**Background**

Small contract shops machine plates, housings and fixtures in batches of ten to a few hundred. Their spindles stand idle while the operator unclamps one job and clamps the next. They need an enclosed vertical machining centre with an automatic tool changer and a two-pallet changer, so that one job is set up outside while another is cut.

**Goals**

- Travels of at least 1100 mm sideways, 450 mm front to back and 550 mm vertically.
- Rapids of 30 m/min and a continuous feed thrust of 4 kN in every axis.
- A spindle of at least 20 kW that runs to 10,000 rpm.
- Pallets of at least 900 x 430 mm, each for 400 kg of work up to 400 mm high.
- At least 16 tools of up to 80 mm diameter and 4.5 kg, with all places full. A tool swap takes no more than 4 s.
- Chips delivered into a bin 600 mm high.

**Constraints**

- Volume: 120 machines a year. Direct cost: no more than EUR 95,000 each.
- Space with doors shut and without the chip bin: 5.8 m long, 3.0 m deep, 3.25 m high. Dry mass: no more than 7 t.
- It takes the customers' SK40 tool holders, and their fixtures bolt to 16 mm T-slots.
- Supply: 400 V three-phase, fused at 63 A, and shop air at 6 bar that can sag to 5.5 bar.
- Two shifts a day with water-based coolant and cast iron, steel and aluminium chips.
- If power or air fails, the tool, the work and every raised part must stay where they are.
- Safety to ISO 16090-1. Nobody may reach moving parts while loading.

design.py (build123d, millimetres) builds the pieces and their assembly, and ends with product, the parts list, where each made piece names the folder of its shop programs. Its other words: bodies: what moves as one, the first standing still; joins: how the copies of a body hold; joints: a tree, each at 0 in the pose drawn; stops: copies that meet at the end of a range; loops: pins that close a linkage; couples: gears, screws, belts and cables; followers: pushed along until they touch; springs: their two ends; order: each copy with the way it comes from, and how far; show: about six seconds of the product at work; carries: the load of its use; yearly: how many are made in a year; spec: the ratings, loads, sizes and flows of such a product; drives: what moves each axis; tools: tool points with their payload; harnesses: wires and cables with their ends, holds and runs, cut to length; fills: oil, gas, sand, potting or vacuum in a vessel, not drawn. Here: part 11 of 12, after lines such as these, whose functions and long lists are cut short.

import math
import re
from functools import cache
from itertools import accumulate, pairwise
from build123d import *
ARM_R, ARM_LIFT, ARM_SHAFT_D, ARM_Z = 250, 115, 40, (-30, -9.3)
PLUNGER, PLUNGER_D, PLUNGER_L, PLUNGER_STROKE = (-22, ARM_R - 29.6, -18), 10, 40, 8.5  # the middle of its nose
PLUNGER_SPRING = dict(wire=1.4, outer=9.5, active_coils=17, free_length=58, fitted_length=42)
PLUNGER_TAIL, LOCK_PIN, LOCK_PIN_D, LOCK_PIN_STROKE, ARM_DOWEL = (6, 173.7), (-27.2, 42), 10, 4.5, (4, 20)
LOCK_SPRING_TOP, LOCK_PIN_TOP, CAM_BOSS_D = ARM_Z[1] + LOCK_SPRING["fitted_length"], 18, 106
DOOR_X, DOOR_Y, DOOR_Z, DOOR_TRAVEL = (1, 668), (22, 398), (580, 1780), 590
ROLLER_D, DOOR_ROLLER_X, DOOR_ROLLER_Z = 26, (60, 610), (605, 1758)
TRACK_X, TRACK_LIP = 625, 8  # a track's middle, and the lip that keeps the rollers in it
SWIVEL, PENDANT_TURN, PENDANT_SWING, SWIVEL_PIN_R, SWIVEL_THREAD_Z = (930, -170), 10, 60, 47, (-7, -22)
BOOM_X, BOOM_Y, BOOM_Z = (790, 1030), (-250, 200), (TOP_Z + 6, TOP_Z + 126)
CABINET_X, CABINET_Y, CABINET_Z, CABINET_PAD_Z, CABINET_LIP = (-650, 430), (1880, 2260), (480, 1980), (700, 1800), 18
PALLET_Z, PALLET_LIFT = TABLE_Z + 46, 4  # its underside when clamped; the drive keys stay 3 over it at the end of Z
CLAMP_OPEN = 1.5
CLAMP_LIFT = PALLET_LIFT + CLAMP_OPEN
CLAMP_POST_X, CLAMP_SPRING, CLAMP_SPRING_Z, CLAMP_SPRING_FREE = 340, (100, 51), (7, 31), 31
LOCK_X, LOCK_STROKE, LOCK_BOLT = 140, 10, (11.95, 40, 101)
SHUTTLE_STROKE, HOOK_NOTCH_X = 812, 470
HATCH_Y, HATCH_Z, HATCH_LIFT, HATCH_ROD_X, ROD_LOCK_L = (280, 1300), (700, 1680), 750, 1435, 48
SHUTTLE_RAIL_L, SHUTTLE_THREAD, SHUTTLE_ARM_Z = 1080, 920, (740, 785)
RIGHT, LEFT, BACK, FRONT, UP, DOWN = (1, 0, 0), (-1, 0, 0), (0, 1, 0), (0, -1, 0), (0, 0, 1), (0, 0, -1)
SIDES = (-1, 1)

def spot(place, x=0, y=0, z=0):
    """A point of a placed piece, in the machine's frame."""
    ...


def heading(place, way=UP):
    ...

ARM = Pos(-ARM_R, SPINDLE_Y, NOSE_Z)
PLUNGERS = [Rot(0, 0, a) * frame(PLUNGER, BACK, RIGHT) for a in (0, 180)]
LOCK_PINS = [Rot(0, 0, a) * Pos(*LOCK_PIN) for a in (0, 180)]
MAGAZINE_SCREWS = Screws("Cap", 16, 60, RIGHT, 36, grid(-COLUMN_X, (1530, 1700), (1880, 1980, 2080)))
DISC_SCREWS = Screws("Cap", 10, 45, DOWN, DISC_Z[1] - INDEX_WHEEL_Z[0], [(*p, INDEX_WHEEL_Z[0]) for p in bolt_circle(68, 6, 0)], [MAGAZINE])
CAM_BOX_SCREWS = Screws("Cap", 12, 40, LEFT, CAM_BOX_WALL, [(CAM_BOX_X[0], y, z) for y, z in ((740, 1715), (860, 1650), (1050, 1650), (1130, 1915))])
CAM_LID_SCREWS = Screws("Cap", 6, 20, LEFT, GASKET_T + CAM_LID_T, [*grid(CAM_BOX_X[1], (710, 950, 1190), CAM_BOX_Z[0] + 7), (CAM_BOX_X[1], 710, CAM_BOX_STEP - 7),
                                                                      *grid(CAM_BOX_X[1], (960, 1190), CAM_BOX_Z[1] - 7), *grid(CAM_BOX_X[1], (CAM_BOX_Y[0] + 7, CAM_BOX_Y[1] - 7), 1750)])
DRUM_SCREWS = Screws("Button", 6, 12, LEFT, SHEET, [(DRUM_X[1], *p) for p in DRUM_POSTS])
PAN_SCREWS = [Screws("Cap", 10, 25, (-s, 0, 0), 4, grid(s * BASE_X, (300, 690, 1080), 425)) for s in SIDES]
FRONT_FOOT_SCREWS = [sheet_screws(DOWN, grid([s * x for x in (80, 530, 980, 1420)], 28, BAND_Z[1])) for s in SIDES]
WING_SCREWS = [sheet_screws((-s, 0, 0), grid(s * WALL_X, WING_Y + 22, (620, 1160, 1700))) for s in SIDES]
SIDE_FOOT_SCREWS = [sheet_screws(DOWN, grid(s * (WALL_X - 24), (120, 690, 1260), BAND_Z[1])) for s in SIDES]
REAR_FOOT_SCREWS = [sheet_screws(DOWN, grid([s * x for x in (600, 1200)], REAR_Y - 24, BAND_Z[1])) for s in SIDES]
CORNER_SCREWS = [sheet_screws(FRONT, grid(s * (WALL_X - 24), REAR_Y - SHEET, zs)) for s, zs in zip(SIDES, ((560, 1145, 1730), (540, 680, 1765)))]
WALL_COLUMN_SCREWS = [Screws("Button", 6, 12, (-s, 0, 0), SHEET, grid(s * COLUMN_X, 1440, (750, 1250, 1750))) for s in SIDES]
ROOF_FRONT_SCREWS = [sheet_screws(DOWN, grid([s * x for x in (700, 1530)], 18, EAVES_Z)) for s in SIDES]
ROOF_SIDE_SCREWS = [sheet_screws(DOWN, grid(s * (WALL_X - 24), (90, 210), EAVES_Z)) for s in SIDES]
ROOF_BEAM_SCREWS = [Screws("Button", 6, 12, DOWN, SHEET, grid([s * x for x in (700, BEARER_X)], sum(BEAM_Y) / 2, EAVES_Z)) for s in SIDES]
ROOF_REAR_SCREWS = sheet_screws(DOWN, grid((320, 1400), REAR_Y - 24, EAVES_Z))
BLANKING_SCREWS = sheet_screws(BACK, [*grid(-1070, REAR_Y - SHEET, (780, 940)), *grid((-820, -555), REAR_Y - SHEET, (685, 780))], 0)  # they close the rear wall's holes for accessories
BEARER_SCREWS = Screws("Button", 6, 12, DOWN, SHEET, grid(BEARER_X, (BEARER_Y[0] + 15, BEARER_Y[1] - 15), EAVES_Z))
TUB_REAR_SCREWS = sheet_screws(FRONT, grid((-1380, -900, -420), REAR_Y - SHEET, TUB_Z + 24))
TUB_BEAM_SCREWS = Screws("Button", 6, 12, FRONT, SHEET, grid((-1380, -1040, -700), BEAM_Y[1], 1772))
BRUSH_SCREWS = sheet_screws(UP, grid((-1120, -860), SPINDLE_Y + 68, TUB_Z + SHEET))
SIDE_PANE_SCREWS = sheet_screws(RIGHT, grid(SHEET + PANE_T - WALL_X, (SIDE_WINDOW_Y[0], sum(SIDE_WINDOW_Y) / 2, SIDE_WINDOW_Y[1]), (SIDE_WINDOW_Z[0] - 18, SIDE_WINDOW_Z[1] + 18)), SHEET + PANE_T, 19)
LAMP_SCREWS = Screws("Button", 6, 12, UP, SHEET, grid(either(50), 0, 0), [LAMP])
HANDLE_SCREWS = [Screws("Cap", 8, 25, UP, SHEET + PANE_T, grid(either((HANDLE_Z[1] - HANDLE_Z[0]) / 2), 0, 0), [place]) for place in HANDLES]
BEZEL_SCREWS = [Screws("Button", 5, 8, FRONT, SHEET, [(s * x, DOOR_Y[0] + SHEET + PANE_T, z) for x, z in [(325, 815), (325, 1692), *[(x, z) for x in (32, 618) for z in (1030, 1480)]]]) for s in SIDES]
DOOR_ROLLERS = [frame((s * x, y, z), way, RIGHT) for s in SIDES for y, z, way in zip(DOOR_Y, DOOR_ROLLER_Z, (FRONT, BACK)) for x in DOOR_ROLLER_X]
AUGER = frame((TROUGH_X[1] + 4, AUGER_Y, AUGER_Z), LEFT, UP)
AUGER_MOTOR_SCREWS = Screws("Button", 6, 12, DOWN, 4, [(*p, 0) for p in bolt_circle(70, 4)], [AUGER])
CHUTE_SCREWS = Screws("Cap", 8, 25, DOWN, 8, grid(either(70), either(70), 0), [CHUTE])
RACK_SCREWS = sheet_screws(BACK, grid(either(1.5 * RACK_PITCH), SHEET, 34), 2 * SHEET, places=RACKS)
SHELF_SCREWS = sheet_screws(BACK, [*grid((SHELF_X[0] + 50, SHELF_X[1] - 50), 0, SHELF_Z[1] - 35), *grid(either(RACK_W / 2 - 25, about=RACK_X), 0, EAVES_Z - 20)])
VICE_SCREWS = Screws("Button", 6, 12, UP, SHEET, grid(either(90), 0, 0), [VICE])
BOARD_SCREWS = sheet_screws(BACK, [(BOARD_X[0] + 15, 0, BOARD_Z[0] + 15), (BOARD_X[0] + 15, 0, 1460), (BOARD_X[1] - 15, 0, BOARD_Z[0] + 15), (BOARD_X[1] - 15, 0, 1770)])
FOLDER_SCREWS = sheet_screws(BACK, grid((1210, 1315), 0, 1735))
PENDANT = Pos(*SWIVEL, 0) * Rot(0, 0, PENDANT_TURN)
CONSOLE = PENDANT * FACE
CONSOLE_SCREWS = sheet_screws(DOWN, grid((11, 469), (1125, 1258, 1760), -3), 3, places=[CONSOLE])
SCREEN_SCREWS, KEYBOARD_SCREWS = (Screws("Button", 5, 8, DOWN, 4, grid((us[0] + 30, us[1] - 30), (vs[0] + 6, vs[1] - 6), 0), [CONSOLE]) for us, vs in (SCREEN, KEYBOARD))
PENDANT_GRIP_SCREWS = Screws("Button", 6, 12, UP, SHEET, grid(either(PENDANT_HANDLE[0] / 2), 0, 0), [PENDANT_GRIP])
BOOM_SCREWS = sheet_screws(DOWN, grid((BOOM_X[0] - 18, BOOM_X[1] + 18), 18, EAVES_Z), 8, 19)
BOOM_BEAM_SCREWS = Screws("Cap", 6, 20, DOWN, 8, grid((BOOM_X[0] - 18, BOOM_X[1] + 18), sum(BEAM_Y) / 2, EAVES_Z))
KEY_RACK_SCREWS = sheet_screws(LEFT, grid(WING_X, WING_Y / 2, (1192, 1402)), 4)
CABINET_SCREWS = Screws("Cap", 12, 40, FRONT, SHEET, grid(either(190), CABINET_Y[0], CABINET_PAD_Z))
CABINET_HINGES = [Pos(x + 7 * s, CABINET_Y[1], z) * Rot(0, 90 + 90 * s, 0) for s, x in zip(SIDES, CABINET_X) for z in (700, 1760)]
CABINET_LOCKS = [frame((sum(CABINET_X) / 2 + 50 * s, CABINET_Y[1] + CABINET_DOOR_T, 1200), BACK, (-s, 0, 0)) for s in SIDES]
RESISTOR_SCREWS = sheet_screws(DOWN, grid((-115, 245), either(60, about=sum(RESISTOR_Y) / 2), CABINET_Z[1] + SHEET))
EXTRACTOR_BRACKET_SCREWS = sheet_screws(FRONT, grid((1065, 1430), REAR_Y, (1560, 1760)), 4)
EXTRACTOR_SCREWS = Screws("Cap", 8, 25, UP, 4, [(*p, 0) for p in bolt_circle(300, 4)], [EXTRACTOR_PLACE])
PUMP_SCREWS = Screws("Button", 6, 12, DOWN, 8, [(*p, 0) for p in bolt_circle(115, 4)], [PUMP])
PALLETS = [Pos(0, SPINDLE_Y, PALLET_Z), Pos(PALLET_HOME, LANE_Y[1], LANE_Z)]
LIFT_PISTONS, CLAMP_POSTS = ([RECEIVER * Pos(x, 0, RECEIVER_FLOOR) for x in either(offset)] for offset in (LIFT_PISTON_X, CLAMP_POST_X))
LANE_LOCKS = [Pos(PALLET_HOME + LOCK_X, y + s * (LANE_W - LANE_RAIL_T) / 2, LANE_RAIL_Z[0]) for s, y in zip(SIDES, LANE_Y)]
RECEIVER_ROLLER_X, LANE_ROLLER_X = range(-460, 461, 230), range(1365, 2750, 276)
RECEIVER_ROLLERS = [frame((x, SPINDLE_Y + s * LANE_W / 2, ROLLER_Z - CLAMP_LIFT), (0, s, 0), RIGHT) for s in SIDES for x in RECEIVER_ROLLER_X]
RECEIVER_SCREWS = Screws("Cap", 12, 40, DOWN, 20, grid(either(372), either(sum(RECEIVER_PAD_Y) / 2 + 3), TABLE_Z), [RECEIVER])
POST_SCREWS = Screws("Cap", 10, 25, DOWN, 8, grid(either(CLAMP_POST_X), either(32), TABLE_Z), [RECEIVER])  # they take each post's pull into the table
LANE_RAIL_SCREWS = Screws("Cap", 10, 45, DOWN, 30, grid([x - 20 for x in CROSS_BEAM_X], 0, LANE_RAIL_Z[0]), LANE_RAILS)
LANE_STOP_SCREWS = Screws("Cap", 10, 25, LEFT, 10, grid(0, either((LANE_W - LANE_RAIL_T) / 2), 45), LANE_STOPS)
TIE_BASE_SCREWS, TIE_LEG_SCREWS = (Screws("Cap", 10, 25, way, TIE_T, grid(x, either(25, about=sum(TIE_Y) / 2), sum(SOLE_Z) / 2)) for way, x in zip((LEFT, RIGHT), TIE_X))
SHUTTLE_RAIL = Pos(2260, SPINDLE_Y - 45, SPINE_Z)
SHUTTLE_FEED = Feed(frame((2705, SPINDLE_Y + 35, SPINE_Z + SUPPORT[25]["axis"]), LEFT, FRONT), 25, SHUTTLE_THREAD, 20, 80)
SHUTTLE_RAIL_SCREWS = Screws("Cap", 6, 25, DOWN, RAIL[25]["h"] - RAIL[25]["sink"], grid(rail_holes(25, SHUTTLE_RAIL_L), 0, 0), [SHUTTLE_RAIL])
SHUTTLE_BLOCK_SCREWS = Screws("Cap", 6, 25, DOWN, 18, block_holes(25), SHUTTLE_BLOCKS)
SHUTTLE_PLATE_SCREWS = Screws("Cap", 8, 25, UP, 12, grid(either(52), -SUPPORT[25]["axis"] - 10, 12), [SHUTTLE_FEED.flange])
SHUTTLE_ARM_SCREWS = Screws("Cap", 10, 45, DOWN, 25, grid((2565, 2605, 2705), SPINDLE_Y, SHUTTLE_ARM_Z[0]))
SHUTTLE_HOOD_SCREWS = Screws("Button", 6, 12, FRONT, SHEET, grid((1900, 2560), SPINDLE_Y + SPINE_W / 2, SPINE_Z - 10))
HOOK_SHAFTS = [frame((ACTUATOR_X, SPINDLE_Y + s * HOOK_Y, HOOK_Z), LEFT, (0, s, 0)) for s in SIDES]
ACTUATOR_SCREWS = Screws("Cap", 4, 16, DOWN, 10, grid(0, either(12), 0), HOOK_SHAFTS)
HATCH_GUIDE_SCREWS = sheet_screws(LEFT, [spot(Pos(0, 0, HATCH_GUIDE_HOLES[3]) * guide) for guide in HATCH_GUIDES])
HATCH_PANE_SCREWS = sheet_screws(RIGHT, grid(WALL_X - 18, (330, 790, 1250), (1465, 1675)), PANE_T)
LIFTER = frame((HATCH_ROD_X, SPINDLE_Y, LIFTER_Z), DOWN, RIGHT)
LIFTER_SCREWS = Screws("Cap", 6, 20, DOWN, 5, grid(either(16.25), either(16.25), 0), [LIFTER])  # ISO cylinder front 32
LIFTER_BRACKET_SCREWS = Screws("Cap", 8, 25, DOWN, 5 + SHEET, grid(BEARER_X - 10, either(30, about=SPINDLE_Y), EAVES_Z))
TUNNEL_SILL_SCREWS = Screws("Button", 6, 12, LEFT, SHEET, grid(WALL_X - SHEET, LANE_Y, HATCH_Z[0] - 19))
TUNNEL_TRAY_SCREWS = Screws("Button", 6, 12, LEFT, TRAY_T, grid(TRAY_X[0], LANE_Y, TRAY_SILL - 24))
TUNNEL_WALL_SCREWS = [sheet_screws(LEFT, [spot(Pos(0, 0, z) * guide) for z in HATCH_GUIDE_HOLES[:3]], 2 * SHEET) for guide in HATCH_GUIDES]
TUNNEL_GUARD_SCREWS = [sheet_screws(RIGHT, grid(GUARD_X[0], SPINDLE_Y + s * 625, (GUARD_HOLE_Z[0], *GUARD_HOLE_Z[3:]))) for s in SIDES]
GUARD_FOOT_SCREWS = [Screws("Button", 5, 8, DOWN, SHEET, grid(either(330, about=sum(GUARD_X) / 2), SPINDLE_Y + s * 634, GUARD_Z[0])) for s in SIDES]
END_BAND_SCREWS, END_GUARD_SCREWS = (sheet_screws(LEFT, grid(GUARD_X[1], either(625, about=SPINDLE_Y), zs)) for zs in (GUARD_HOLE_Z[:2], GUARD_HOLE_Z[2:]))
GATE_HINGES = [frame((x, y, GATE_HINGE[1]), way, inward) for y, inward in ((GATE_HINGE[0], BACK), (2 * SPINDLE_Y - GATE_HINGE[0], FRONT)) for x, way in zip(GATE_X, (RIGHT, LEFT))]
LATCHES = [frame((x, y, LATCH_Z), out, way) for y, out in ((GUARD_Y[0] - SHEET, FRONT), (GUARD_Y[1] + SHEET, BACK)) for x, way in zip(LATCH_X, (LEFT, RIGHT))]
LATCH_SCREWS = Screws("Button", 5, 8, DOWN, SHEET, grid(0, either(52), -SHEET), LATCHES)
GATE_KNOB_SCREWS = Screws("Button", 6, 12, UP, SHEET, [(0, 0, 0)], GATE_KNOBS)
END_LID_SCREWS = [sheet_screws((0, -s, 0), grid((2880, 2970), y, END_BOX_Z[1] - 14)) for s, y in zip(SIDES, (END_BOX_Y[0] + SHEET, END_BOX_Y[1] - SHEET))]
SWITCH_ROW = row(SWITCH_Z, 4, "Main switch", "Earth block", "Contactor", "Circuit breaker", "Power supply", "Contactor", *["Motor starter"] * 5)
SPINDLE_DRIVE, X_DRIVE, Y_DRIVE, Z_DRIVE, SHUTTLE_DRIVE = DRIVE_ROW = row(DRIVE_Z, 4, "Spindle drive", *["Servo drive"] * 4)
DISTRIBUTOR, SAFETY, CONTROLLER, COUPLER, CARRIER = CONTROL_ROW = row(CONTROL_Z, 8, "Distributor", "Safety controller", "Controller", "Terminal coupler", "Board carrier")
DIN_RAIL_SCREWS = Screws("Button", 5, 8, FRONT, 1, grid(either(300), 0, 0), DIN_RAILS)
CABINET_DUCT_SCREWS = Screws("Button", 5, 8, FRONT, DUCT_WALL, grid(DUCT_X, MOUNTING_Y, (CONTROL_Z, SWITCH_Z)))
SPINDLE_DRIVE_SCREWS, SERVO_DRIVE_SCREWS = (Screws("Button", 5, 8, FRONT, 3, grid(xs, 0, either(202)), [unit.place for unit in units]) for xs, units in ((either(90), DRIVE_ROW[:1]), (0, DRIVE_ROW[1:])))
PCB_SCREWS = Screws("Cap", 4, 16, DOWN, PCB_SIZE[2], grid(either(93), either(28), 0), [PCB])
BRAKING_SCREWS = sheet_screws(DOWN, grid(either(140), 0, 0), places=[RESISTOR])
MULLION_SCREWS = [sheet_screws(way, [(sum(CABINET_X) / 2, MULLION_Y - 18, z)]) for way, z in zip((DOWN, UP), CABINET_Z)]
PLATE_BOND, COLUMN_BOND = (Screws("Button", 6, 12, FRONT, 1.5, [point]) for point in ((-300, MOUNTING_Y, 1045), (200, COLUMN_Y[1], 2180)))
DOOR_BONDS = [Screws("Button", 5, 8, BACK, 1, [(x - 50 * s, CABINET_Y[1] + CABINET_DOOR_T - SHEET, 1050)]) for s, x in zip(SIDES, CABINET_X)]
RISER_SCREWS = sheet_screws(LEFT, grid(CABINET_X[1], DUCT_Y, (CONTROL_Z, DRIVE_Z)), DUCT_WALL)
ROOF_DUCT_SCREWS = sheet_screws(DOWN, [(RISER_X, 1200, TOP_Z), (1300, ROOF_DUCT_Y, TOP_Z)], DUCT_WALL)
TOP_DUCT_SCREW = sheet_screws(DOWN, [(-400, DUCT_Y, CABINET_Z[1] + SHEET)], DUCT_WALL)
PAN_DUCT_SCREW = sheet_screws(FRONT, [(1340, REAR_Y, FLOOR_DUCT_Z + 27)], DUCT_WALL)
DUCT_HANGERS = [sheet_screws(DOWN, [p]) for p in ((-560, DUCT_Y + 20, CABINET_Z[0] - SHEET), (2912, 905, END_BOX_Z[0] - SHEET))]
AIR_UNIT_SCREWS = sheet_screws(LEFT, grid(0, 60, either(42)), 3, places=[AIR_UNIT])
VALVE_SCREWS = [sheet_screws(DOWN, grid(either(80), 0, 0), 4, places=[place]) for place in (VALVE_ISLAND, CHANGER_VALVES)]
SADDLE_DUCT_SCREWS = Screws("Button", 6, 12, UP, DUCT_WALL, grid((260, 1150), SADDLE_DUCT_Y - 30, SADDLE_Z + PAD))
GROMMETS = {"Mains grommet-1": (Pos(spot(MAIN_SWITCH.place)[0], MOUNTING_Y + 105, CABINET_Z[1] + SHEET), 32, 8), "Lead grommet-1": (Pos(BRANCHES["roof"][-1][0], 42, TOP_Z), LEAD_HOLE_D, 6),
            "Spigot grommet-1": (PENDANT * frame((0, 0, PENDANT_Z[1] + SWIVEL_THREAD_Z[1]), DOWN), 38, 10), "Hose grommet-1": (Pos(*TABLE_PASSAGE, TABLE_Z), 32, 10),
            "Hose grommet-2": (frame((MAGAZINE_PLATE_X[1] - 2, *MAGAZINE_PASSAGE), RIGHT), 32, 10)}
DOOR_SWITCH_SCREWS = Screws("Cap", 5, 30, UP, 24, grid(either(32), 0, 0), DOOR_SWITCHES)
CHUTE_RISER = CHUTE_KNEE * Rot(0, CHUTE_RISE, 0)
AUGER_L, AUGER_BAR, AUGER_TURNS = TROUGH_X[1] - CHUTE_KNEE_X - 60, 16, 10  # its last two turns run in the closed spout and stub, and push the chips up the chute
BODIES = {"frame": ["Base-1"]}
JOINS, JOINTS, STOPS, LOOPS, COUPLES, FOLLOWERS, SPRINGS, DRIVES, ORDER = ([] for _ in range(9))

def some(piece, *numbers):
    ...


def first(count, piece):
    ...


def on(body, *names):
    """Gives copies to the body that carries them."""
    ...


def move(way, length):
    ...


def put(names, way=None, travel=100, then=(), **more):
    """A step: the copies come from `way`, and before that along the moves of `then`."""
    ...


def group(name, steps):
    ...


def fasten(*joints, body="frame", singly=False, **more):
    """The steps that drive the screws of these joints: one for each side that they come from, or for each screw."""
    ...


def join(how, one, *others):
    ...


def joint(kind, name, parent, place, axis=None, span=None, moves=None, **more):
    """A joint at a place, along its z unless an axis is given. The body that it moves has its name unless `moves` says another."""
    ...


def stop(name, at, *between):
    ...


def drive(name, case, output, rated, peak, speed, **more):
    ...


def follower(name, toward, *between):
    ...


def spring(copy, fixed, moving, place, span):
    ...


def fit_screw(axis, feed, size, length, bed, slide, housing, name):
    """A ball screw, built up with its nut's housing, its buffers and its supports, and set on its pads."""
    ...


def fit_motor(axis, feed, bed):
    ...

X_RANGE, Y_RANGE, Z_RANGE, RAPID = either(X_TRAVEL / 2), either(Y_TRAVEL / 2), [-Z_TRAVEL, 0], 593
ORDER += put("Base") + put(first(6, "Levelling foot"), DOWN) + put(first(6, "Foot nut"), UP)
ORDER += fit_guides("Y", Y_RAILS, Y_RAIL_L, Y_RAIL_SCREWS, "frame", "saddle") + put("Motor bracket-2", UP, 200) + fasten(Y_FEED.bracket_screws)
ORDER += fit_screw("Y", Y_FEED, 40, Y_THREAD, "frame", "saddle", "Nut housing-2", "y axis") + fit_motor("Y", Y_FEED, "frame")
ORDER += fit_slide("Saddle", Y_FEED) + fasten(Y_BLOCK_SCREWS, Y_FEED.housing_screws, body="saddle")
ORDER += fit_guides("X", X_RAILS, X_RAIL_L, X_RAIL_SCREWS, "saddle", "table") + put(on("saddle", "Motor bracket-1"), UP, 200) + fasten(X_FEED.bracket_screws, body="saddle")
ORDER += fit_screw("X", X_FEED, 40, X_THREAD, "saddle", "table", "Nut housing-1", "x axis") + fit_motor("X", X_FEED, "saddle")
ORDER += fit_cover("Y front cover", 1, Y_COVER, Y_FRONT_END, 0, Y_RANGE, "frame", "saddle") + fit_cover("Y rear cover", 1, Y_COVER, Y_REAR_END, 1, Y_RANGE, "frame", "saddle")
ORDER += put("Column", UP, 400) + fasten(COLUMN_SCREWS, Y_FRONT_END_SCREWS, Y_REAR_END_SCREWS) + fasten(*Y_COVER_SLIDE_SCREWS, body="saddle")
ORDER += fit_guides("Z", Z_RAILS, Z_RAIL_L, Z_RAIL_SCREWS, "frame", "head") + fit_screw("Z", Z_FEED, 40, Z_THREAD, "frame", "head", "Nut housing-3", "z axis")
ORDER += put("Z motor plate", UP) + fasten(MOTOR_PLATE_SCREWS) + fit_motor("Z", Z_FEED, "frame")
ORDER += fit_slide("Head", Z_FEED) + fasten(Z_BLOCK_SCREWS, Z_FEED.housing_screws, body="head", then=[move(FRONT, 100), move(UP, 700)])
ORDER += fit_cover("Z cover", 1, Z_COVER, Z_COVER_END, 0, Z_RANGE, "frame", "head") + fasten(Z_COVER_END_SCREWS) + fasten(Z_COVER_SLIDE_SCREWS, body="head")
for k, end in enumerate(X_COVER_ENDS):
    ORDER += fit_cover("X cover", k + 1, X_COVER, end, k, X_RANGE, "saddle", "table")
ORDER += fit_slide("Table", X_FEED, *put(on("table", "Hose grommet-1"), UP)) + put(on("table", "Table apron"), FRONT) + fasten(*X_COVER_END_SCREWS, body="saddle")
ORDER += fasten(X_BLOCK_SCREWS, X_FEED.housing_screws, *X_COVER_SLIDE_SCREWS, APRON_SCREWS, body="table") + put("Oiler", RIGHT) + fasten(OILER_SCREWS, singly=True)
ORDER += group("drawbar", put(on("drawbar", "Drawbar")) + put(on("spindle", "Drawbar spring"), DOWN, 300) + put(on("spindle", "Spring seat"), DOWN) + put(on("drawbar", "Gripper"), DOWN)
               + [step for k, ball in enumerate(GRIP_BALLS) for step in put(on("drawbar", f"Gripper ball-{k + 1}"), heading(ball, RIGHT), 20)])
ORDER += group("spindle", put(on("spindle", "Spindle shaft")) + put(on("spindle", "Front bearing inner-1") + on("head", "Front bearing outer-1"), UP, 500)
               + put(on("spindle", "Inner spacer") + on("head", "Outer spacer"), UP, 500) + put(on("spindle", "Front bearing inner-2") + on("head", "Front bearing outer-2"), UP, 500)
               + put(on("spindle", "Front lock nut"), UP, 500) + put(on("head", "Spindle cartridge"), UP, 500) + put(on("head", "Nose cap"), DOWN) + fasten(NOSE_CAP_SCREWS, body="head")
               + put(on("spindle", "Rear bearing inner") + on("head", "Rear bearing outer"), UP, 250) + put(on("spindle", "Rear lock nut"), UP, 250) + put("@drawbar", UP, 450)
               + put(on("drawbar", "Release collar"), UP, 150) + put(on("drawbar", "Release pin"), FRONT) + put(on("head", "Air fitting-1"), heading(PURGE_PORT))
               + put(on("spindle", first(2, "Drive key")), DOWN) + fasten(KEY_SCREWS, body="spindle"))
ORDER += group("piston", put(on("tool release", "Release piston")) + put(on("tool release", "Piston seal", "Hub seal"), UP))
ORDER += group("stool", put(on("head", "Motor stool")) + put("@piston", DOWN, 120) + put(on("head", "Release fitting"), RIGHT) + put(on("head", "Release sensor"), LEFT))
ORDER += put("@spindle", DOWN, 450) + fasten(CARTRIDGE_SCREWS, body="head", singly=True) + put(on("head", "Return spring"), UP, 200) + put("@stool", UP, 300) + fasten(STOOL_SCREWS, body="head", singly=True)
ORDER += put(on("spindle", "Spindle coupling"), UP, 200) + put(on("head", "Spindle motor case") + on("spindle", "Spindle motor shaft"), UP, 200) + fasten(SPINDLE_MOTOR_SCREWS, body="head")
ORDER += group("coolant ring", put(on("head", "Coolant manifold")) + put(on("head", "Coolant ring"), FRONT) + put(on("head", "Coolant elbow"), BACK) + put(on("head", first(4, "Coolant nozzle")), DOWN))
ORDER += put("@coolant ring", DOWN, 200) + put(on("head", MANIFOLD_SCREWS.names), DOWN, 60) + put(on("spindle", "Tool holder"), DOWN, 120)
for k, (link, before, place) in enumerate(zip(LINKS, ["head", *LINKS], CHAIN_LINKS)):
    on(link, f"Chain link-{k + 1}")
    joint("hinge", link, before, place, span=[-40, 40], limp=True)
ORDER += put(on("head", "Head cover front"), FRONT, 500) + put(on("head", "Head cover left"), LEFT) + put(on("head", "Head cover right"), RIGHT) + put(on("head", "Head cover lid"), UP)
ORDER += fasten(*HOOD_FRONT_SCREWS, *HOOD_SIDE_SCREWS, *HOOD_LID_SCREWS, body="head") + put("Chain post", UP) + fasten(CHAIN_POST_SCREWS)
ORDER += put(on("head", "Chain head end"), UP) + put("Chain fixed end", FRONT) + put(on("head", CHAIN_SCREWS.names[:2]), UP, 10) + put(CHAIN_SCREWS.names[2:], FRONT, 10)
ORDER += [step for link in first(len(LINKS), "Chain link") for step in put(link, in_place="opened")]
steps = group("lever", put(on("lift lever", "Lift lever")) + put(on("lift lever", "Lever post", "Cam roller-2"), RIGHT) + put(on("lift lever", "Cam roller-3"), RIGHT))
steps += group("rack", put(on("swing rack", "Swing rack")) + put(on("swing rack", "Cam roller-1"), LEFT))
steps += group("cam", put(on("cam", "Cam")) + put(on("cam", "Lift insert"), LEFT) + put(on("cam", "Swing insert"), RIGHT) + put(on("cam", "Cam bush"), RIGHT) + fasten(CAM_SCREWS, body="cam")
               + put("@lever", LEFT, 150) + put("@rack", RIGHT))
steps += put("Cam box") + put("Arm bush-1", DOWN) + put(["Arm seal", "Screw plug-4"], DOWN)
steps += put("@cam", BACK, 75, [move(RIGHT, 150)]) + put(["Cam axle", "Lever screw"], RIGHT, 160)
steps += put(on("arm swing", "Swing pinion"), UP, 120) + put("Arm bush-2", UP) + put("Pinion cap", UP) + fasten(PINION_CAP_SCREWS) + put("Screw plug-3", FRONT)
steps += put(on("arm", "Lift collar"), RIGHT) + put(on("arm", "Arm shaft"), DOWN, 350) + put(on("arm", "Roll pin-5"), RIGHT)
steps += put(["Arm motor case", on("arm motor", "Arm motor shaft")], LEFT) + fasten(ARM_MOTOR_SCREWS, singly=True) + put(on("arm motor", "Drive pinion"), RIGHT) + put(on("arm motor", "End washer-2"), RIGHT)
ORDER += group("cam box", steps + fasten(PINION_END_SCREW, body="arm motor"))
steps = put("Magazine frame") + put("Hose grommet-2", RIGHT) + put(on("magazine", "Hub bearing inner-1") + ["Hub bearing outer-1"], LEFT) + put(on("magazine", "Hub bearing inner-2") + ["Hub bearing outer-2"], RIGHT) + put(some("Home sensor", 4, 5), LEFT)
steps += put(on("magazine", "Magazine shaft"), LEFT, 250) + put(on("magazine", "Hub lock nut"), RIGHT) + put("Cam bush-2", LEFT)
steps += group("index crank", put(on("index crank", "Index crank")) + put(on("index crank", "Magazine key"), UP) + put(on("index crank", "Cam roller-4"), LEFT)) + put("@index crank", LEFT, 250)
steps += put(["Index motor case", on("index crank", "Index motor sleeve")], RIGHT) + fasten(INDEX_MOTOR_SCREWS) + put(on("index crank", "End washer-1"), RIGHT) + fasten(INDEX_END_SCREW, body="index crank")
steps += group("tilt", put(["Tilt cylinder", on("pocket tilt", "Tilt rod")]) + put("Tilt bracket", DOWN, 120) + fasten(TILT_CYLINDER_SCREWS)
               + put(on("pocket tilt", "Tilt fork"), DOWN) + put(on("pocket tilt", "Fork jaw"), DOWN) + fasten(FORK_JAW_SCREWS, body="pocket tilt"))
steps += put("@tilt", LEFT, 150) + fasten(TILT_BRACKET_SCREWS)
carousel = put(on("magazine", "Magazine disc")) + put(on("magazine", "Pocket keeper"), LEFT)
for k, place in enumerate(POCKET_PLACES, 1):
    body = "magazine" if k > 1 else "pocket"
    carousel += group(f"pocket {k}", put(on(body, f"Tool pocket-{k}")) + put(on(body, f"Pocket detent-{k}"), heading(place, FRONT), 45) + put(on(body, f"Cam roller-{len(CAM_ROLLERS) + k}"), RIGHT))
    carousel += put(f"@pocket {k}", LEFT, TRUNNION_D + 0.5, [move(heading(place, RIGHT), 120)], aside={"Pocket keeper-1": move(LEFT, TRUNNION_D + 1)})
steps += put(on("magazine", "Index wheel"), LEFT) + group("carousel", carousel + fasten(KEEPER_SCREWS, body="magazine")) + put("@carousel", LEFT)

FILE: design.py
steps += fasten(DISC_SCREWS, body="magazine") + put("@cam box", RIGHT, 450) + fasten(CAM_BOX_SCREWS) + put("Lid gasket", RIGHT) + put("Cam box lid", RIGHT) + fasten(CAM_LID_SCREWS)
ORDER += group("tool changer", steps) + put("@tool changer", LEFT, 300) + fasten(MAGAZINE_SCREWS)
steps = put(on("arm", "Double arm"))
for k, place in enumerate([ARM * place for place in PLUNGERS], 1):
    joint("slide", f"plunger {k}", "arm", place, span=[-PLUNGER_STROKE, 0])
    follower(f"plunger {k}", 1, f"Arm plunger-{k}", "Tool holder")
    spring(f"Plunger spring-{k}", "arm", f"plunger {k}", place, (-PLUNGER_L - PLUNGER_SPRING["fitted_length"], -PLUNGER_L))
    lock, pin = f"arm lock {k}", ARM * LOCK_PINS[k - 1]
    joint("slide", lock, "arm", pin, span=[0, LOCK_PIN_STROKE])
    follower(lock, 1, f"Lock pin-{k}", "Cam box")
    join("press", f"Lock pin-{k}", f"Plunger pin-{k + 2}")
    spring(f"Lock spring-{k}", "arm", lock, pin, (ARM_Z[1], LOCK_SPRING_TOP))
    steps += put(on(lock, f"Lock pin-{k}"), DOWN) + put(on("arm", f"Lock spring-{k}"), UP) + put(on(lock, f"Plunger pin-{k + 2}"), heading(pin, LEFT), 30)
    steps += put(on("arm", f"Plunger spring-{k}"), heading(place), 170) + put(on(f"plunger {k}", f"Arm plunger-{k}"), heading(place), 270)
ARM_STEPS = group("arm", steps + put(on("arm", first(2, "Plunger pin")), DOWN)) + put("@arm", DOWN) + put(on("arm", "Arm locking ring"), DOWN)
ORDER += group("drum", put("Drum side") + put("Drum band", LEFT)) + put("@drum", (0, -0.5, 0.866), 500) + fasten(DRUM_SCREWS)

# The receiver on the table, with its pallet
joint("slide", "pallet lift", "table", LIFT_PISTONS[0], UP, [0, CLAMP_LIFT])
drive("pallet lift", "Clamp plate", "Lift piston", 16000, 20000, 10)
join("press", "Receiver", first(2, "Lift piston"), "Round pin", "Diamond pin")
for k, place in enumerate(CLAMP_POSTS, 1):
    spring(f"Clamp spring-{k}", "table", "pallet lift", place, CLAMP_SPRING_Z[::-1])
for k, body in enumerate(("inner pallet", "outer pallet"), 1):
    join("press", f"Pallet-{k}", some("Locating bush", 2 * k - 1, 2 * k))
    ORDER += group(body, put(on(body, f"Pallet-{k}")) + put(on(body, some("Locating bush", 2 * k - 1, 2 * k)), DOWN))
ORDER += group("clamp plate", put(on("pallet lift", "Clamp plate")) + put(on("pallet lift", some("Track roller", *range(9, 14))), FRONT, 40)
               + put(on("pallet lift", some("Track roller", *range(14, 19))), BACK, 40) + put(on("pallet lift", "Air fitting-2"), LEFT))
ORDER += put(on("table", "Receiver"), UP) + put(on("table", RECEIVER_SCREWS.names, POST_SCREWS.names), UP) + put(on("table", first(2, "Lift piston"), "Round pin", "Diamond pin"), UP) + put(on("table", first(2, "Lift seal")), UP)
ORDER += put(on("table", "Home sensor-6", "Air fitting-3", "Gallery plug-1"), LEFT) + put(on("table", "Gallery plug-2"), BACK, 20)
ORDER += put("@clamp plate", UP) + put(on("table", first(2, "Clamp spring")), UP) + put(on("table", first(2, "Clamp post")), UP)
ORDER += put("@inner pallet", UP, PALLET_LIFT, [move(RIGHT, 1100)], aside={n: move(UP, CLAMP_LIFT) for n in BODIES["pallet lift"]})

# Chip pan, auger and chute
joint("hinge", "auger", "frame", AUGER)
drive("auger", "Auger motor case", "Auger motor shaft", 90, 160, 90)
join("weld", "Pan front", "Pan left", "Pan right", "Chip trough")
join("weld", "Chip trough", "Trough end left", "Trough end right")
join("weld", "Pan floor left", "Pan left", "Pan cheek-1", "Trough end left")
join("weld", "Pan floor right", "Pan right", "Pan cheek-2", "Trough end right", some("Tie rail", 3, 4))
join("weld", "Spout", "Trough end left", "Spout flange")
join("weld", "Chute stub", "Chute flange", "Chute riser")
join("weld", "Chute riser", "Chute cap")
join("weld", "Auger core", "Auger hub", first(3, "Auger flight"))
join("press", "Dowel pin-1", "Auger hub", "Auger motor shaft")
ORDER += group("pan", put("Pan front") + put("Chip trough", BACK) + put(["Trough end left", "Trough end right"], BACK, 300) + put("Pan left", LEFT) + put("Pan right", RIGHT)
               + put(["Pan floor left", "Pan floor right"], BACK) + put(first(2, "Pan cheek"), UP) + put("Spout", LEFT) + put("Spout flange", LEFT)
               + put(["Auger motor case", on("auger", "Auger motor shaft")], RIGHT, 70, [move(DOWN, 30), move(BACK, 300)]) + fasten(AUGER_MOTOR_SCREWS) + put(some("Tie rail", 3, 4), DOWN)
               + group("auger", put(on("auger", "Auger core")) + put(on("auger", "Auger hub"), RIGHT) + [step for flight in first(3, "Auger flight") for step in put(on("auger", flight), LEFT, AUGER_L)])
               + put("@auger", LEFT, AUGER_L + 200) + put(on("auger", "Dowel pin-1"), UP))
ORDER += put("Changer tie", RIGHT) + fasten(TIE_BASE_SCREWS)
ORDER += put("@pan", FRONT, 1400) + [step for s, side in zip(SIDES, PAN_SCREWS) for name, hole in zip(side.names, side.all) for step in put(name, (s, 0, 0), 40, [move(FRONT, spot(hole)[1] - 280)])]
UNDER_SADDLE = [move(RIGHT, 218), move(FRONT, 250), move(UP, 300)]
ORDER += put(on("saddle", "Saddle duct"), DOWN, 1, UNDER_SADDLE) + fasten(SADDLE_DUCT_SCREWS, body="saddle", singly=True, then=UNDER_SADDLE)
ORDER += group("chute", put("Chute flange") + put("Chute stub", LEFT) + put("Chute riser", heading(CHUTE_RISER)) + put("Chute cap", heading(CHUTE_RISER))) + put("@chute", LEFT, 200) + fasten(CHUTE_SCREWS, singly=True)

# Walls, sliding doors and roof
DOORS, HALF_OPEN = ("left door", "right door"), TRACK_X - sum(DOOR_ROLLER_X) / 2
join("weld", "Roof beam", some("Door track", 3, 4), "Roof bearer")
for k, (door, hand, out) in enumerate(zip(DOORS, ("left", "right"), (LEFT, RIGHT))):
    n, rollers, stops = k + 1, some("Track roller", *range(4 * k + 1, 4 * k + 5)), some("Door stop", 2 * k + 1, 2 * k + 2)
    joint("slide", door, "frame", DOOR_ROLLERS[4 * k], out, [0, DOOR_TRAVEL])
    stop(door, 0, rollers[0], stops[0])
    stop(door, DOOR_TRAVEL, rollers[1], stops[1])
    join("weld", f"Door track-{n}", f"Front wall {hand}", stops)
    join("weld", f"Door {hand}", f"Door frame-{n}", f"Door top bar-{n}")
    join("weld", f"Door top bar-{n}", f"Door tongue-{n}")
    ORDER += group(f"{hand} wall", put(f"Front wall {hand}") + put(f"Door track-{n}", BACK) + put(stops[0], (RIGHT, LEFT)[k]) + put(stops[1], out)) + put(f"@{hand} wall", FRONT) + fasten(FRONT_FOOT_SCREWS[k])
    ORDER += group(door, put(on(door, f"Door {hand}")) + put(on(door, f"Door frame-{n}"), BACK) + put(on(door, f"Door top bar-{n}"), FRONT) + put(on(door, f"Door tongue-{n}"), FRONT) + put(on(door, f"Door pane-{n}"), BACK)
                   + put(on(door, f"Door bezel-{n}"), BACK) + put(on(door, f"Door handle-{n}", rollers[:2]), FRONT) + put(on(door, rollers[2:]), BACK) + fasten(BEZEL_SCREWS[k], HANDLE_SCREWS[k], body=door))
    ORDER += put(f"@{door}", out, HALF_OPEN, [move(UP, TRACK_LIP), move(BACK, 25), move(UP, 1300)])
ORDER += put("Button board", FRONT) + put([some("Green button", 3, 4), some("Red button", 3, 4), first(2, "Black button"), "Selector switch"], FRONT) + put(some("Panel nut", *range(7, 14)), BACK, 30)
ORDER += put("Button channel", BACK, 42, [move(UP, 1000)]) + fasten(BOARD_SCREWS)
joint("slide", "transfer door", "frame", LIFTER, UP, [0, HATCH_LIFT])
drive("transfer door", "Door cylinder", "Door rod", 410, 480, 350, brake=True)
join("weld", "Transfer door", "Transfer lug")
ORDER += group("beam", put("Roof beam") + put(some("Door track", 3, 4), FRONT) + put("Roof bearer", RIGHT))
ORDER += put("@beam", DOWN, TRACK_LIP, [move(BACK, 20), move(DOWN, 200)], aside={n: move(out, HALF_OPEN) for door, out in zip(DOORS, (LEFT, RIGHT)) for n in BODIES[door]})
ORDER += put("Door switch-1", RIGHT, 50, [move(DOWN, 400)]) + put("Door switch-2", LEFT, 50, [move(DOWN, 400)]) + fasten(DOOR_SWITCH_SCREWS, then=[move(DOWN, 400)])
ORDER += put("Changer tub", LEFT, 1400) + fasten(TUB_BEAM_SCREWS) + put("Slot brush", UP, 30) + fasten(BRUSH_SCREWS) + ARM_STEPS
ORDER += put("Side wall left", BACK, 1400) + put("Side pane", DOWN, 40, [move(RIGHT, 50)]) + put("Side bezel", DOWN, 40, [move(RIGHT, 50)]) + put("Work lamp", RIGHT) + fasten(SIDE_PANE_SCREWS, LAMP_SCREWS)
ORDER += put("Side wall right", BACK, 1400) + [step for s, side in zip(SIDES, SIDE_FOOT_SCREWS) for step in fasten(side, then=[(-80 * s, 0, 50), move(BACK, 1400)])]
ORDER += fasten(*WING_SCREWS) + put(first(2, "Transfer guide"), LEFT, 45, [move(UP, 1100)]) + fasten(HATCH_GUIDE_SCREWS)
ORDER += put("Rear wall left", BACK, 41, [move(LEFT, 1400)]) + put("Rear wall right", UP, 1400) + fasten(*REAR_FOOT_SCREWS, then=[move(UP, 500), move(FRONT, 530)]) + fasten(*CORNER_SCREWS, *WALL_COLUMN_SCREWS, TUB_REAR_SCREWS, BLANKING_SCREWS)
ORDER += put(["Roof left", "Roof right"], UP, 20) + fasten(*ROOF_FRONT_SCREWS, *ROOF_SIDE_SCREWS, *ROOF_BEAM_SCREWS, ROOF_REAR_SCREWS, BEARER_SCREWS) + put("Lead grommet-1", UP)
ORDER += group("transfer door", put(on("transfer door", "Transfer door")) + put(on("transfer door", "Transfer lug"), LEFT) + put(on("transfer door", "Transfer pane"), LEFT) + fasten(HATCH_PANE_SCREWS, body="transfer door"))
HATCH_STEPS = put("@transfer door", UP, 1150) + group("lifter", put(["Door cylinder", on("transfer door", "Door rod")]) + put("Lifter bracket", DOWN, HATCH_LIFT + 100) + fasten(LIFTER_SCREWS))
HATCH_STEPS += put("@lifter", UP, HATCH_LIFT) + fasten(LIFTER_BRACKET_SCREWS)

# Fittings on the front wall
join("weld", "Shelf", first(2, "Shelf cheek"), "Shelf top")
join("weld", "Document back", "Document holder")
join("glue", "Shelf", "Shelf mat-1")
join("glue", "Shelf top", "Shelf mat-2")
ORDER += group("document holder", put("Document back") + put("Document holder", FRONT)) + put("@document holder", FRONT)
ORDER += group("shelf", put("Shelf") + put("Shelf top", FRONT, 260) + put("Shelf cheek-1", LEFT) + put("Shelf cheek-2", RIGHT) + put("Tool vice", UP) + fasten(VICE_SCREWS) + put(first(2, "Shelf mat"), UP, 30, [move(FRONT, 300)]))
ORDER += put("@shelf", FRONT) + put(first(2, "Tool rack"), FRONT) + put("Key rack", RIGHT) + fasten(SHELF_SCREWS, RACK_SCREWS, FOLDER_SCREWS, KEY_RACK_SCREWS)

# Pendant
FACING, BEHIND = heading(CONSOLE), heading(CONSOLE, DOWN)
joint("hinge", "pendant", "frame", PENDANT * Pos(0, 0, BOOM_Z[0]), span=[-PENDANT_SWING, 0])
stop("pendant", 0, "Dowel pin-2", "Boom")
stop("pendant", -PENDANT_SWING, "Dowel pin-2", "Boom")
join("weld", "Boom", "Boom plate", "Boom cap")
join("weld", "Pendant case", "Pendant top", "Pendant floor")
join("weld", "Pendant floor", "Gun hook-1")
join("press", "Pendant top", "Dowel pin-2")
for k, hose in enumerate(("Pendant air hose", "Changer air hose"), 1):
    join("linked", f"Gun hook-{k}", f"Blow gun-{k}")
    join("press", f"Blow gun-{k}", hose)
ORDER += group("boom", put("Boom plate") + put("Boom", UP) + put("Boom cap", FRONT)) + put("@boom", UP) + fasten(BOOM_SCREWS, BOOM_BEAM_SCREWS)
ORDER += put(on("pendant", "Swivel spigot"), UP, 200) + put(on("pendant", "Spigot grommet-1"), DOWN)
ORDER += group("pendant", put(on("pendant", "Pendant case")) + put(on("pendant", "Pendant top"), UP) + put(on("pendant", "Pendant floor"), DOWN) + put(on("pendant", "Gun hook-1"), FACING)
               + put(on("pendant", "Dowel pin-2"), UP) + put(on("pendant", "Swivel collar"), UP) + put(on("pendant", "Pendant handle"), DOWN) + fasten(PENDANT_GRIP_SCREWS, body="pendant"))
ORDER += put("@pendant", DOWN) + put(on("pendant", "Swivel nut"), DOWN, 40, [move(FACING, 200)])
ORDER += group("console", put(on("pendant", "Console")) + put(on("pendant", "Screen", "Keyboard", first(2, "Green button"), first(2, "Red button"), "Emergency stop-1", "Handwheel"), FACING)
               + put(on("pendant", first(6, "Panel nut")), BEHIND) + fasten(SCREEN_SCREWS, KEYBOARD_SCREWS, body="pendant"))
ORDER += put("@console", FACING) + fasten(CONSOLE_SCREWS, body="pendant") + put(on("pendant", "Blow gun-1"), UP, 3, [move(FACING, 50)]) + put(on("pendant", "Pendant air hose"), DOWN, 20)

# Cabinet, mist extractor and coolant tank
join("weld", "Cabinet", "Cabinet roof", "Cabinet floor", "Mounting plate", first(4, "Cabinet leaf"))
join("snap", "Cabinet", first(2, "Filter fan"))
for k, units in enumerate((SWITCH_ROW, CONTROL_ROW), 1):
    join("snap", f"Mounting rail-{k}", [unit.copy for unit in units])
for name, piece in zip(GROMMETS, ("Cabinet roof", "Roof right", "Swivel spigot", "Table", "Magazine frame")):
    join("press", piece, name)
join("weld", "Extractor bracket", "Extractor duct")
join("press", "Mist extractor", "After filter")
join("weld", "Coolant tank", first(2, "Tank end"), first(2, "Castor bar"), "Tank lid", "Strainer")
ORDER += put("Outer duct", UP, 12, [move(BACK, 2000)]) + fasten(ROOF_DUCT_SCREWS, PAN_DUCT_SCREW, singly=True)
ORDER += group("cabinet", put("Cabinet") + put("Cabinet roof", UP) + put("Cabinet floor", DOWN) + put("Mounting plate", BACK, 400)) + put("@cabinet", BACK) + fasten(CABINET_SCREWS)
ORDER += fasten(RISER_SCREWS, TOP_DUCT_SCREW, DUCT_HANGERS[0], singly=True) + put(["Mains grommet-1", "Braking resistor"], UP) + fasten(BRAKING_SCREWS)
ORDER += put("Cabinet duct", BACK, 150, [move(LEFT, CABINET_LIP), move(BACK, 250)]) + put(first(2, "Mounting rail"), BACK, 400) + fasten(CABINET_DUCT_SCREWS, DIN_RAIL_SCREWS) + put(first(2, "Filter fan"), LEFT)
ORDER += put([unit.copy for unit in SWITCH_ROW + DRIVE_ROW + CONTROL_ROW], BACK, 400) + put("Interface board", BACK) + fasten(SPINDLE_DRIVE_SCREWS, SERVO_DRIVE_SCREWS, PCB_SCREWS)
ORDER += put(["Air unit", "Valve island"], RIGHT) + fasten(AIR_UNIT_SCREWS, VALVE_SCREWS[0], PLATE_BOND, COLUMN_BOND) + put("Mullion", BACK) + fasten(*MULLION_SCREWS)
for k, (hand, out) in enumerate(zip(("left", "right"), (LEFT, RIGHT))):
    door, leaves = f"{hand} cabinet door", some("Door leaf", 2 * k + 1, 2 * k + 2)
    joint("hinge", door, "frame", CABINET_HINGES[2 * k], span=[0, (210, 180)[k]], after={f"{hand} lock": 90})
    joint("hinge", f"{hand} lock", door, CABINET_LOCKS[k], span=[0, 90])
    join("weld", f"Cabinet door {hand}", leaves)
    join("glue", f"Cabinet door {hand}", f"Cabinet gasket-{k + 1}")
    tongue = on(f"{hand} lock", f"Lock tongue-{k + 1}")
    ORDER += group(door, put(on(door, f"Cabinet door {hand}")) + put(on(door, f"Cabinet lock-{k + 1}", ["Isolator"][k:]), BACK) + put(on(door, f"Panel nut-{18 + k}", ["Panel nut-17"][k:], f"Cabinet gasket-{k + 1}"), FRONT)
                   + fasten(DOOR_BONDS[k], body=door) + put(tongue, FRONT) * k)
    ORDER += put(f"@{door}", out, 25, [move(BACK, 100)]) if k else put(f"@{door}", BACK) + put(tongue, FRONT, 45, [move(RIGHT, 200), move(BACK, 200)])
    ORDER += put(some("Cabinet leaf", 2 * k + 1, 2 * k + 2) + on(door, leaves), out)
ORDER += put("Resistor cover", UP) + fasten(RESISTOR_SCREWS)
ORDER += group("extractor bracket", put("Extractor bracket") + put("Extractor duct", DOWN)) + put("@extractor bracket", BACK) + fasten(EXTRACTOR_BRACKET_SCREWS)
ORDER += put("Mist extractor", UP) + fasten(EXTRACTOR_SCREWS) + put("After filter", UP)
ORDER += group("tank", put("Coolant tank") + put("Tank end-1", FRONT) + put("Tank end-2", BACK) + put(first(2, "Castor bar"), DOWN) + put(["Tank lid", "Strainer"], UP) + put(first(4, "Castor"), DOWN)
               + put("Coolant pump", UP, 200) + fasten(PUMP_SCREWS, singly=True)) + put("@tank", BACK, 1400)

# Stand of the pallet changer
join("weld", "Changer tray", "Tray end left", "Tray end right", first(2, "Changer leg"), "End leg", first(2, "Cross beam"), first(2, "Drain socket"))
join("weld", "End leg", "End leg cheek", "End leg face", "End leg sole")
for k in (1, 2):
    join("weld", f"Changer leg-{k}", f"Leg sole-{k}")
steps = put("Changer tray") + put(first(2, "Drain socket"), BACK) + put("Tray end left", LEFT) + put("Tray end right", RIGHT) + put([first(2, "Changer leg"), "End leg"], DOWN) + put("End leg cheek", DOWN) + put("End leg face", RIGHT) + put([first(2, "Leg sole"), "End leg sole"], DOWN) + put(first(2, "Screw plug"), FRONT)

joint("slide", "shuttle", "frame", SHUTTLE_RAIL, LEFT, [0, SHUTTLE_STROKE])
drive("shuttle", "Shuttle motor case", "Shuttle motor shaft", 1300, 3900, 500)

OUTWARD = tuple(Vector(2 * SHUTTLE_STROKE, 0, -CLAMP_OPEN).normalized())  # the freed pallet sinks from the ribs onto the rollers
for k, (pallet, carrier, way, lock) in enumerate((("inner pallet", "pallet lift", OUTWARD, "front lock"), ("outer pallet", "frame", LEFT, "rear lock"))):
    ready = {"transfer door": HATCH_LIFT, "x axis": X_RANGE[1], "y axis": Y_RANGE[k], "pallet lift": CLAMP_LIFT, lock: LOCK_STROKE}
    if carrier == "frame":  # the other pallet has left the table
        ready |= {"front lock": LOCK_STROKE, "inner pallet": 2 * SHUTTLE_STROKE}
    joint("slide", pallet, carrier, PALLETS[k], way, [0, 2 * SHUTTLE_STROKE], after=ready, comes_out=carrier != "frame", lifts_off=carrier == "frame")
    joint("slide", lock, "frame", LANE_LOCKS[k], DOWN, [0, LOCK_STROKE])
    drive(lock, f"Lane lock body-{k + 1}", f"Lane lock bolt-{k + 1}", 80, 80, 50)
stop("inner pallet", 0, "Pallet-1", "Receiver")
stop("outer pallet", 0, "Pallet-2", "Lane stop-2")
stop("outer pallet", 2 * SHUTTLE_STROKE, "Pallet-2", "Receiver")
join("weld", "Spine", first(2, "Cross beam"))
join("weld", "Cross beam-1", first(4, "Lane riser"))
join("weld", "Cross beam-2", some("Lane riser", 5, 6, 7, 8), first(2, "Tie rail"))
join("weld", "Shuttle arm", first(3, "Hook lug"), "Actuator lug")
steps += put(first(2, "Cross beam"), UP, 400) + put([first(8, "Lane riser"), first(2, "Tie rail"), "Spine"], UP, 200) + put("Shuttle motor plate", RIGHT) + fasten(SHUTTLE_PLATE_SCREWS)
steps += put("Foot nut-9", DOWN) + put(some("Levelling foot", 7, 8, 9), DOWN) + put("Foot nut-7", UP, 60) + put("Foot nut-8", UP, 60)
steps += put("Shuttle rail", UP) + fasten(SHUTTLE_RAIL_SCREWS) + put(on("shuttle", first(2, "Shuttle block")), RIGHT, 30)
steps += fit_screw("Shuttle", SHUTTLE_FEED, 25, SHUTTLE_THREAD, "frame", "shuttle", "Shuttle carriage", "shuttle") + fit_motor("Shuttle", SHUTTLE_FEED, "frame") + fasten(SHUTTLE_BLOCK_SCREWS, body="shuttle")
steps += put(on("shuttle", "Gallery plug-3"), BACK, 20) + put("Shuttle hood", UP, 200) + fasten(SHUTTLE_HOOD_SCREWS)
arm = put(on("shuttle", "Shuttle arm")) + put(on("shuttle", first(3, "Hook lug"), "Actuator lug"), UP)
for k, (hooks, place) in enumerate(zip(("front hooks", "rear hooks"), HOOK_SHAFTS), 1):
    joint("hinge", hooks, "shuttle", place, (SIDES[k - 1], 0, 0), [0, 90])
    drive(hooks, f"Hook actuator case-{k}", f"Hook actuator shaft-{k}", 0.4, 0.4, 180)
    for n in (2 * k - 1, 2 * k):
        join("press", f"Roll pin-{n}", f"Hook shaft-{k}", f"Pallet hook-{n}")
    arm += put(on(hooks, some("Pallet hook", 2 * k - 1, 2 * k)), UP) + put(on(hooks, f"Hook shaft-{k}"), LEFT, 900) + put(on("shuttle", f"Hook actuator case-{k}") + on(hooks, f"Hook actuator shaft-{k}"), RIGHT)
    arm += put(on(hooks, some("Roll pin", 2 * k - 1, 2 * k)), UP)
steps += group("shuttle arm", arm + fasten(ACTUATOR_SCREWS, body="shuttle", singly=True)) + put("@shuttle arm", UP) + fasten(SHUTTLE_ARM_SCREWS, body="shuttle")
for k in (1, 2):
    rollers = [len(DOOR_ROLLERS + RECEIVER_ROLLERS) + len(LANE_ROLLER_X) * (k - 1) + n + 1 for n in range(len(LANE_ROLLER_X))]
    steps += group(f"lane {k}", put(some("Lane rail", 2 * k - 1, 2 * k)) + put(f"Lane stop-{k}", RIGHT) + put(LANE_STOP_SCREWS.names[2 * k - 2:2 * k], RIGHT) + put(some("Track roller", *rollers), FRONT)
                   + put(some("Track roller", *[n + 2 * len(rollers) for n in rollers]), BACK) + put([f"Lane lock body-{k}", on(("front lock", "rear lock")[k - 1], f"Lane lock bolt-{k}")], DOWN, 120))
    steps += put(f"@lane {k}", UP, 200)
steps += fasten(LANE_RAIL_SCREWS) + put("@outer pallet", UP)
ORDER += put("Tunnel floor", UP, 40, [move(RIGHT, 300)]) + fasten(TUNNEL_SILL_SCREWS) + put("Gate sensor-3", RIGHT, 30)
ORDER += group("pallet changer", steps) + put("@pallet changer", RIGHT, 300) + fasten(TIE_LEG_SCREWS, TUNNEL_TRAY_SCREWS) + HATCH_STEPS

# Guards of the pallet changer
join("weld", "End box", "Tray end right", "End box floor", "Gun hook-2")
join("weld", "Header", "Side wall right", "Header stay")
ORDER += put("Header", RIGHT) + put("Header stay", RIGHT) + put("Tunnel front", FRONT, 30, [move(UP, 150), move(RIGHT, 150), move(FRONT, 400)]) + put("Tunnel rear", BACK) + fasten(*TUNNEL_WALL_SCREWS)
for k, (gate, out, inward) in enumerate((("front gate", FRONT, BACK), ("rear gate", BACK, FRONT))):
    n, pair = k + 1, (2 * k + 1, 2 * k + 2)
    joint("hinge", gate, "frame", GATE_HINGES[2 * k], (-SIDES[k], 0, 0), [0, 180], after={f"latch {j}": -12 for j in pair}, holds_by=[f"Latch bolt-{pair[0]}", f"Guard frame-{n}"])
    join("weld", f"Guard frame-{n}", some("Hinge pin half", *pair), f"Sensor lug-{n}")
    join("weld", f"Guard gate-{n}", some("Hinge socket half", *pair))
    ORDER += put(f"Guard frame-{n}", out) + fasten(GUARD_FOOT_SCREWS[k], TUNNEL_GUARD_SCREWS[k]) + put(on(gate, f"Guard gate-{n}"), out) + put(some("Hinge pin half", *pair) + on(gate, some("Hinge socket half", *pair)), out)
    ORDER += put(f"Sensor lug-{n}", inward, 50) + put(f"Gate sensor-{n}", inward, 50)
    for j in pair:
        joint("slide", f"latch {j}", gate, LATCHES[j - 1], heading(LATCHES[j - 1], RIGHT), [-12, 0])
        ORDER += put(on(gate, f"Latch body-{j}") + on(f"latch {j}", f"Latch bolt-{j}"), inward, 60, [move(UP, 700)])
    ORDER += put(on(gate, f"Gate knob-{n}", LATCH_SCREWS.names[4 * k:4 * n]), out, 20) + put(on(gate, GATE_KNOB_SCREWS.names[k]), inward, 20)
ORDER += put(["End band", "End guard"], RIGHT) + fasten(END_BAND_SCREWS, END_GUARD_SCREWS)
ORDER += group("end box", put("End box") + put("End box floor", DOWN) + put("Gun hook-2", FRONT) + put("Changer valves", LEFT, 200) + fasten(VALVE_SCREWS[1]))
ORDER += put("@end box", RIGHT, 300) + fasten(DUCT_HANGERS[1]) + put(some("Black button", 3, 4), RIGHT) + put(some("Panel nut", 15, 16), LEFT, 40, [move(UP, 300)])
ORDER += group("end box lid", put("End box lid") + put("Emergency stop-2", UP) + put("Panel nut-14", DOWN)) + put("@end box lid", UP) + fasten(*END_LID_SCREWS)
ORDER += put("Blow gun-2", UP, 3, [move(FRONT, 50)]) + put("Changer air hose", DOWN, 15)

product = {
    "name": "CNC vertical machining centre with tool changer and pallet changer",
    "yearly": 120,
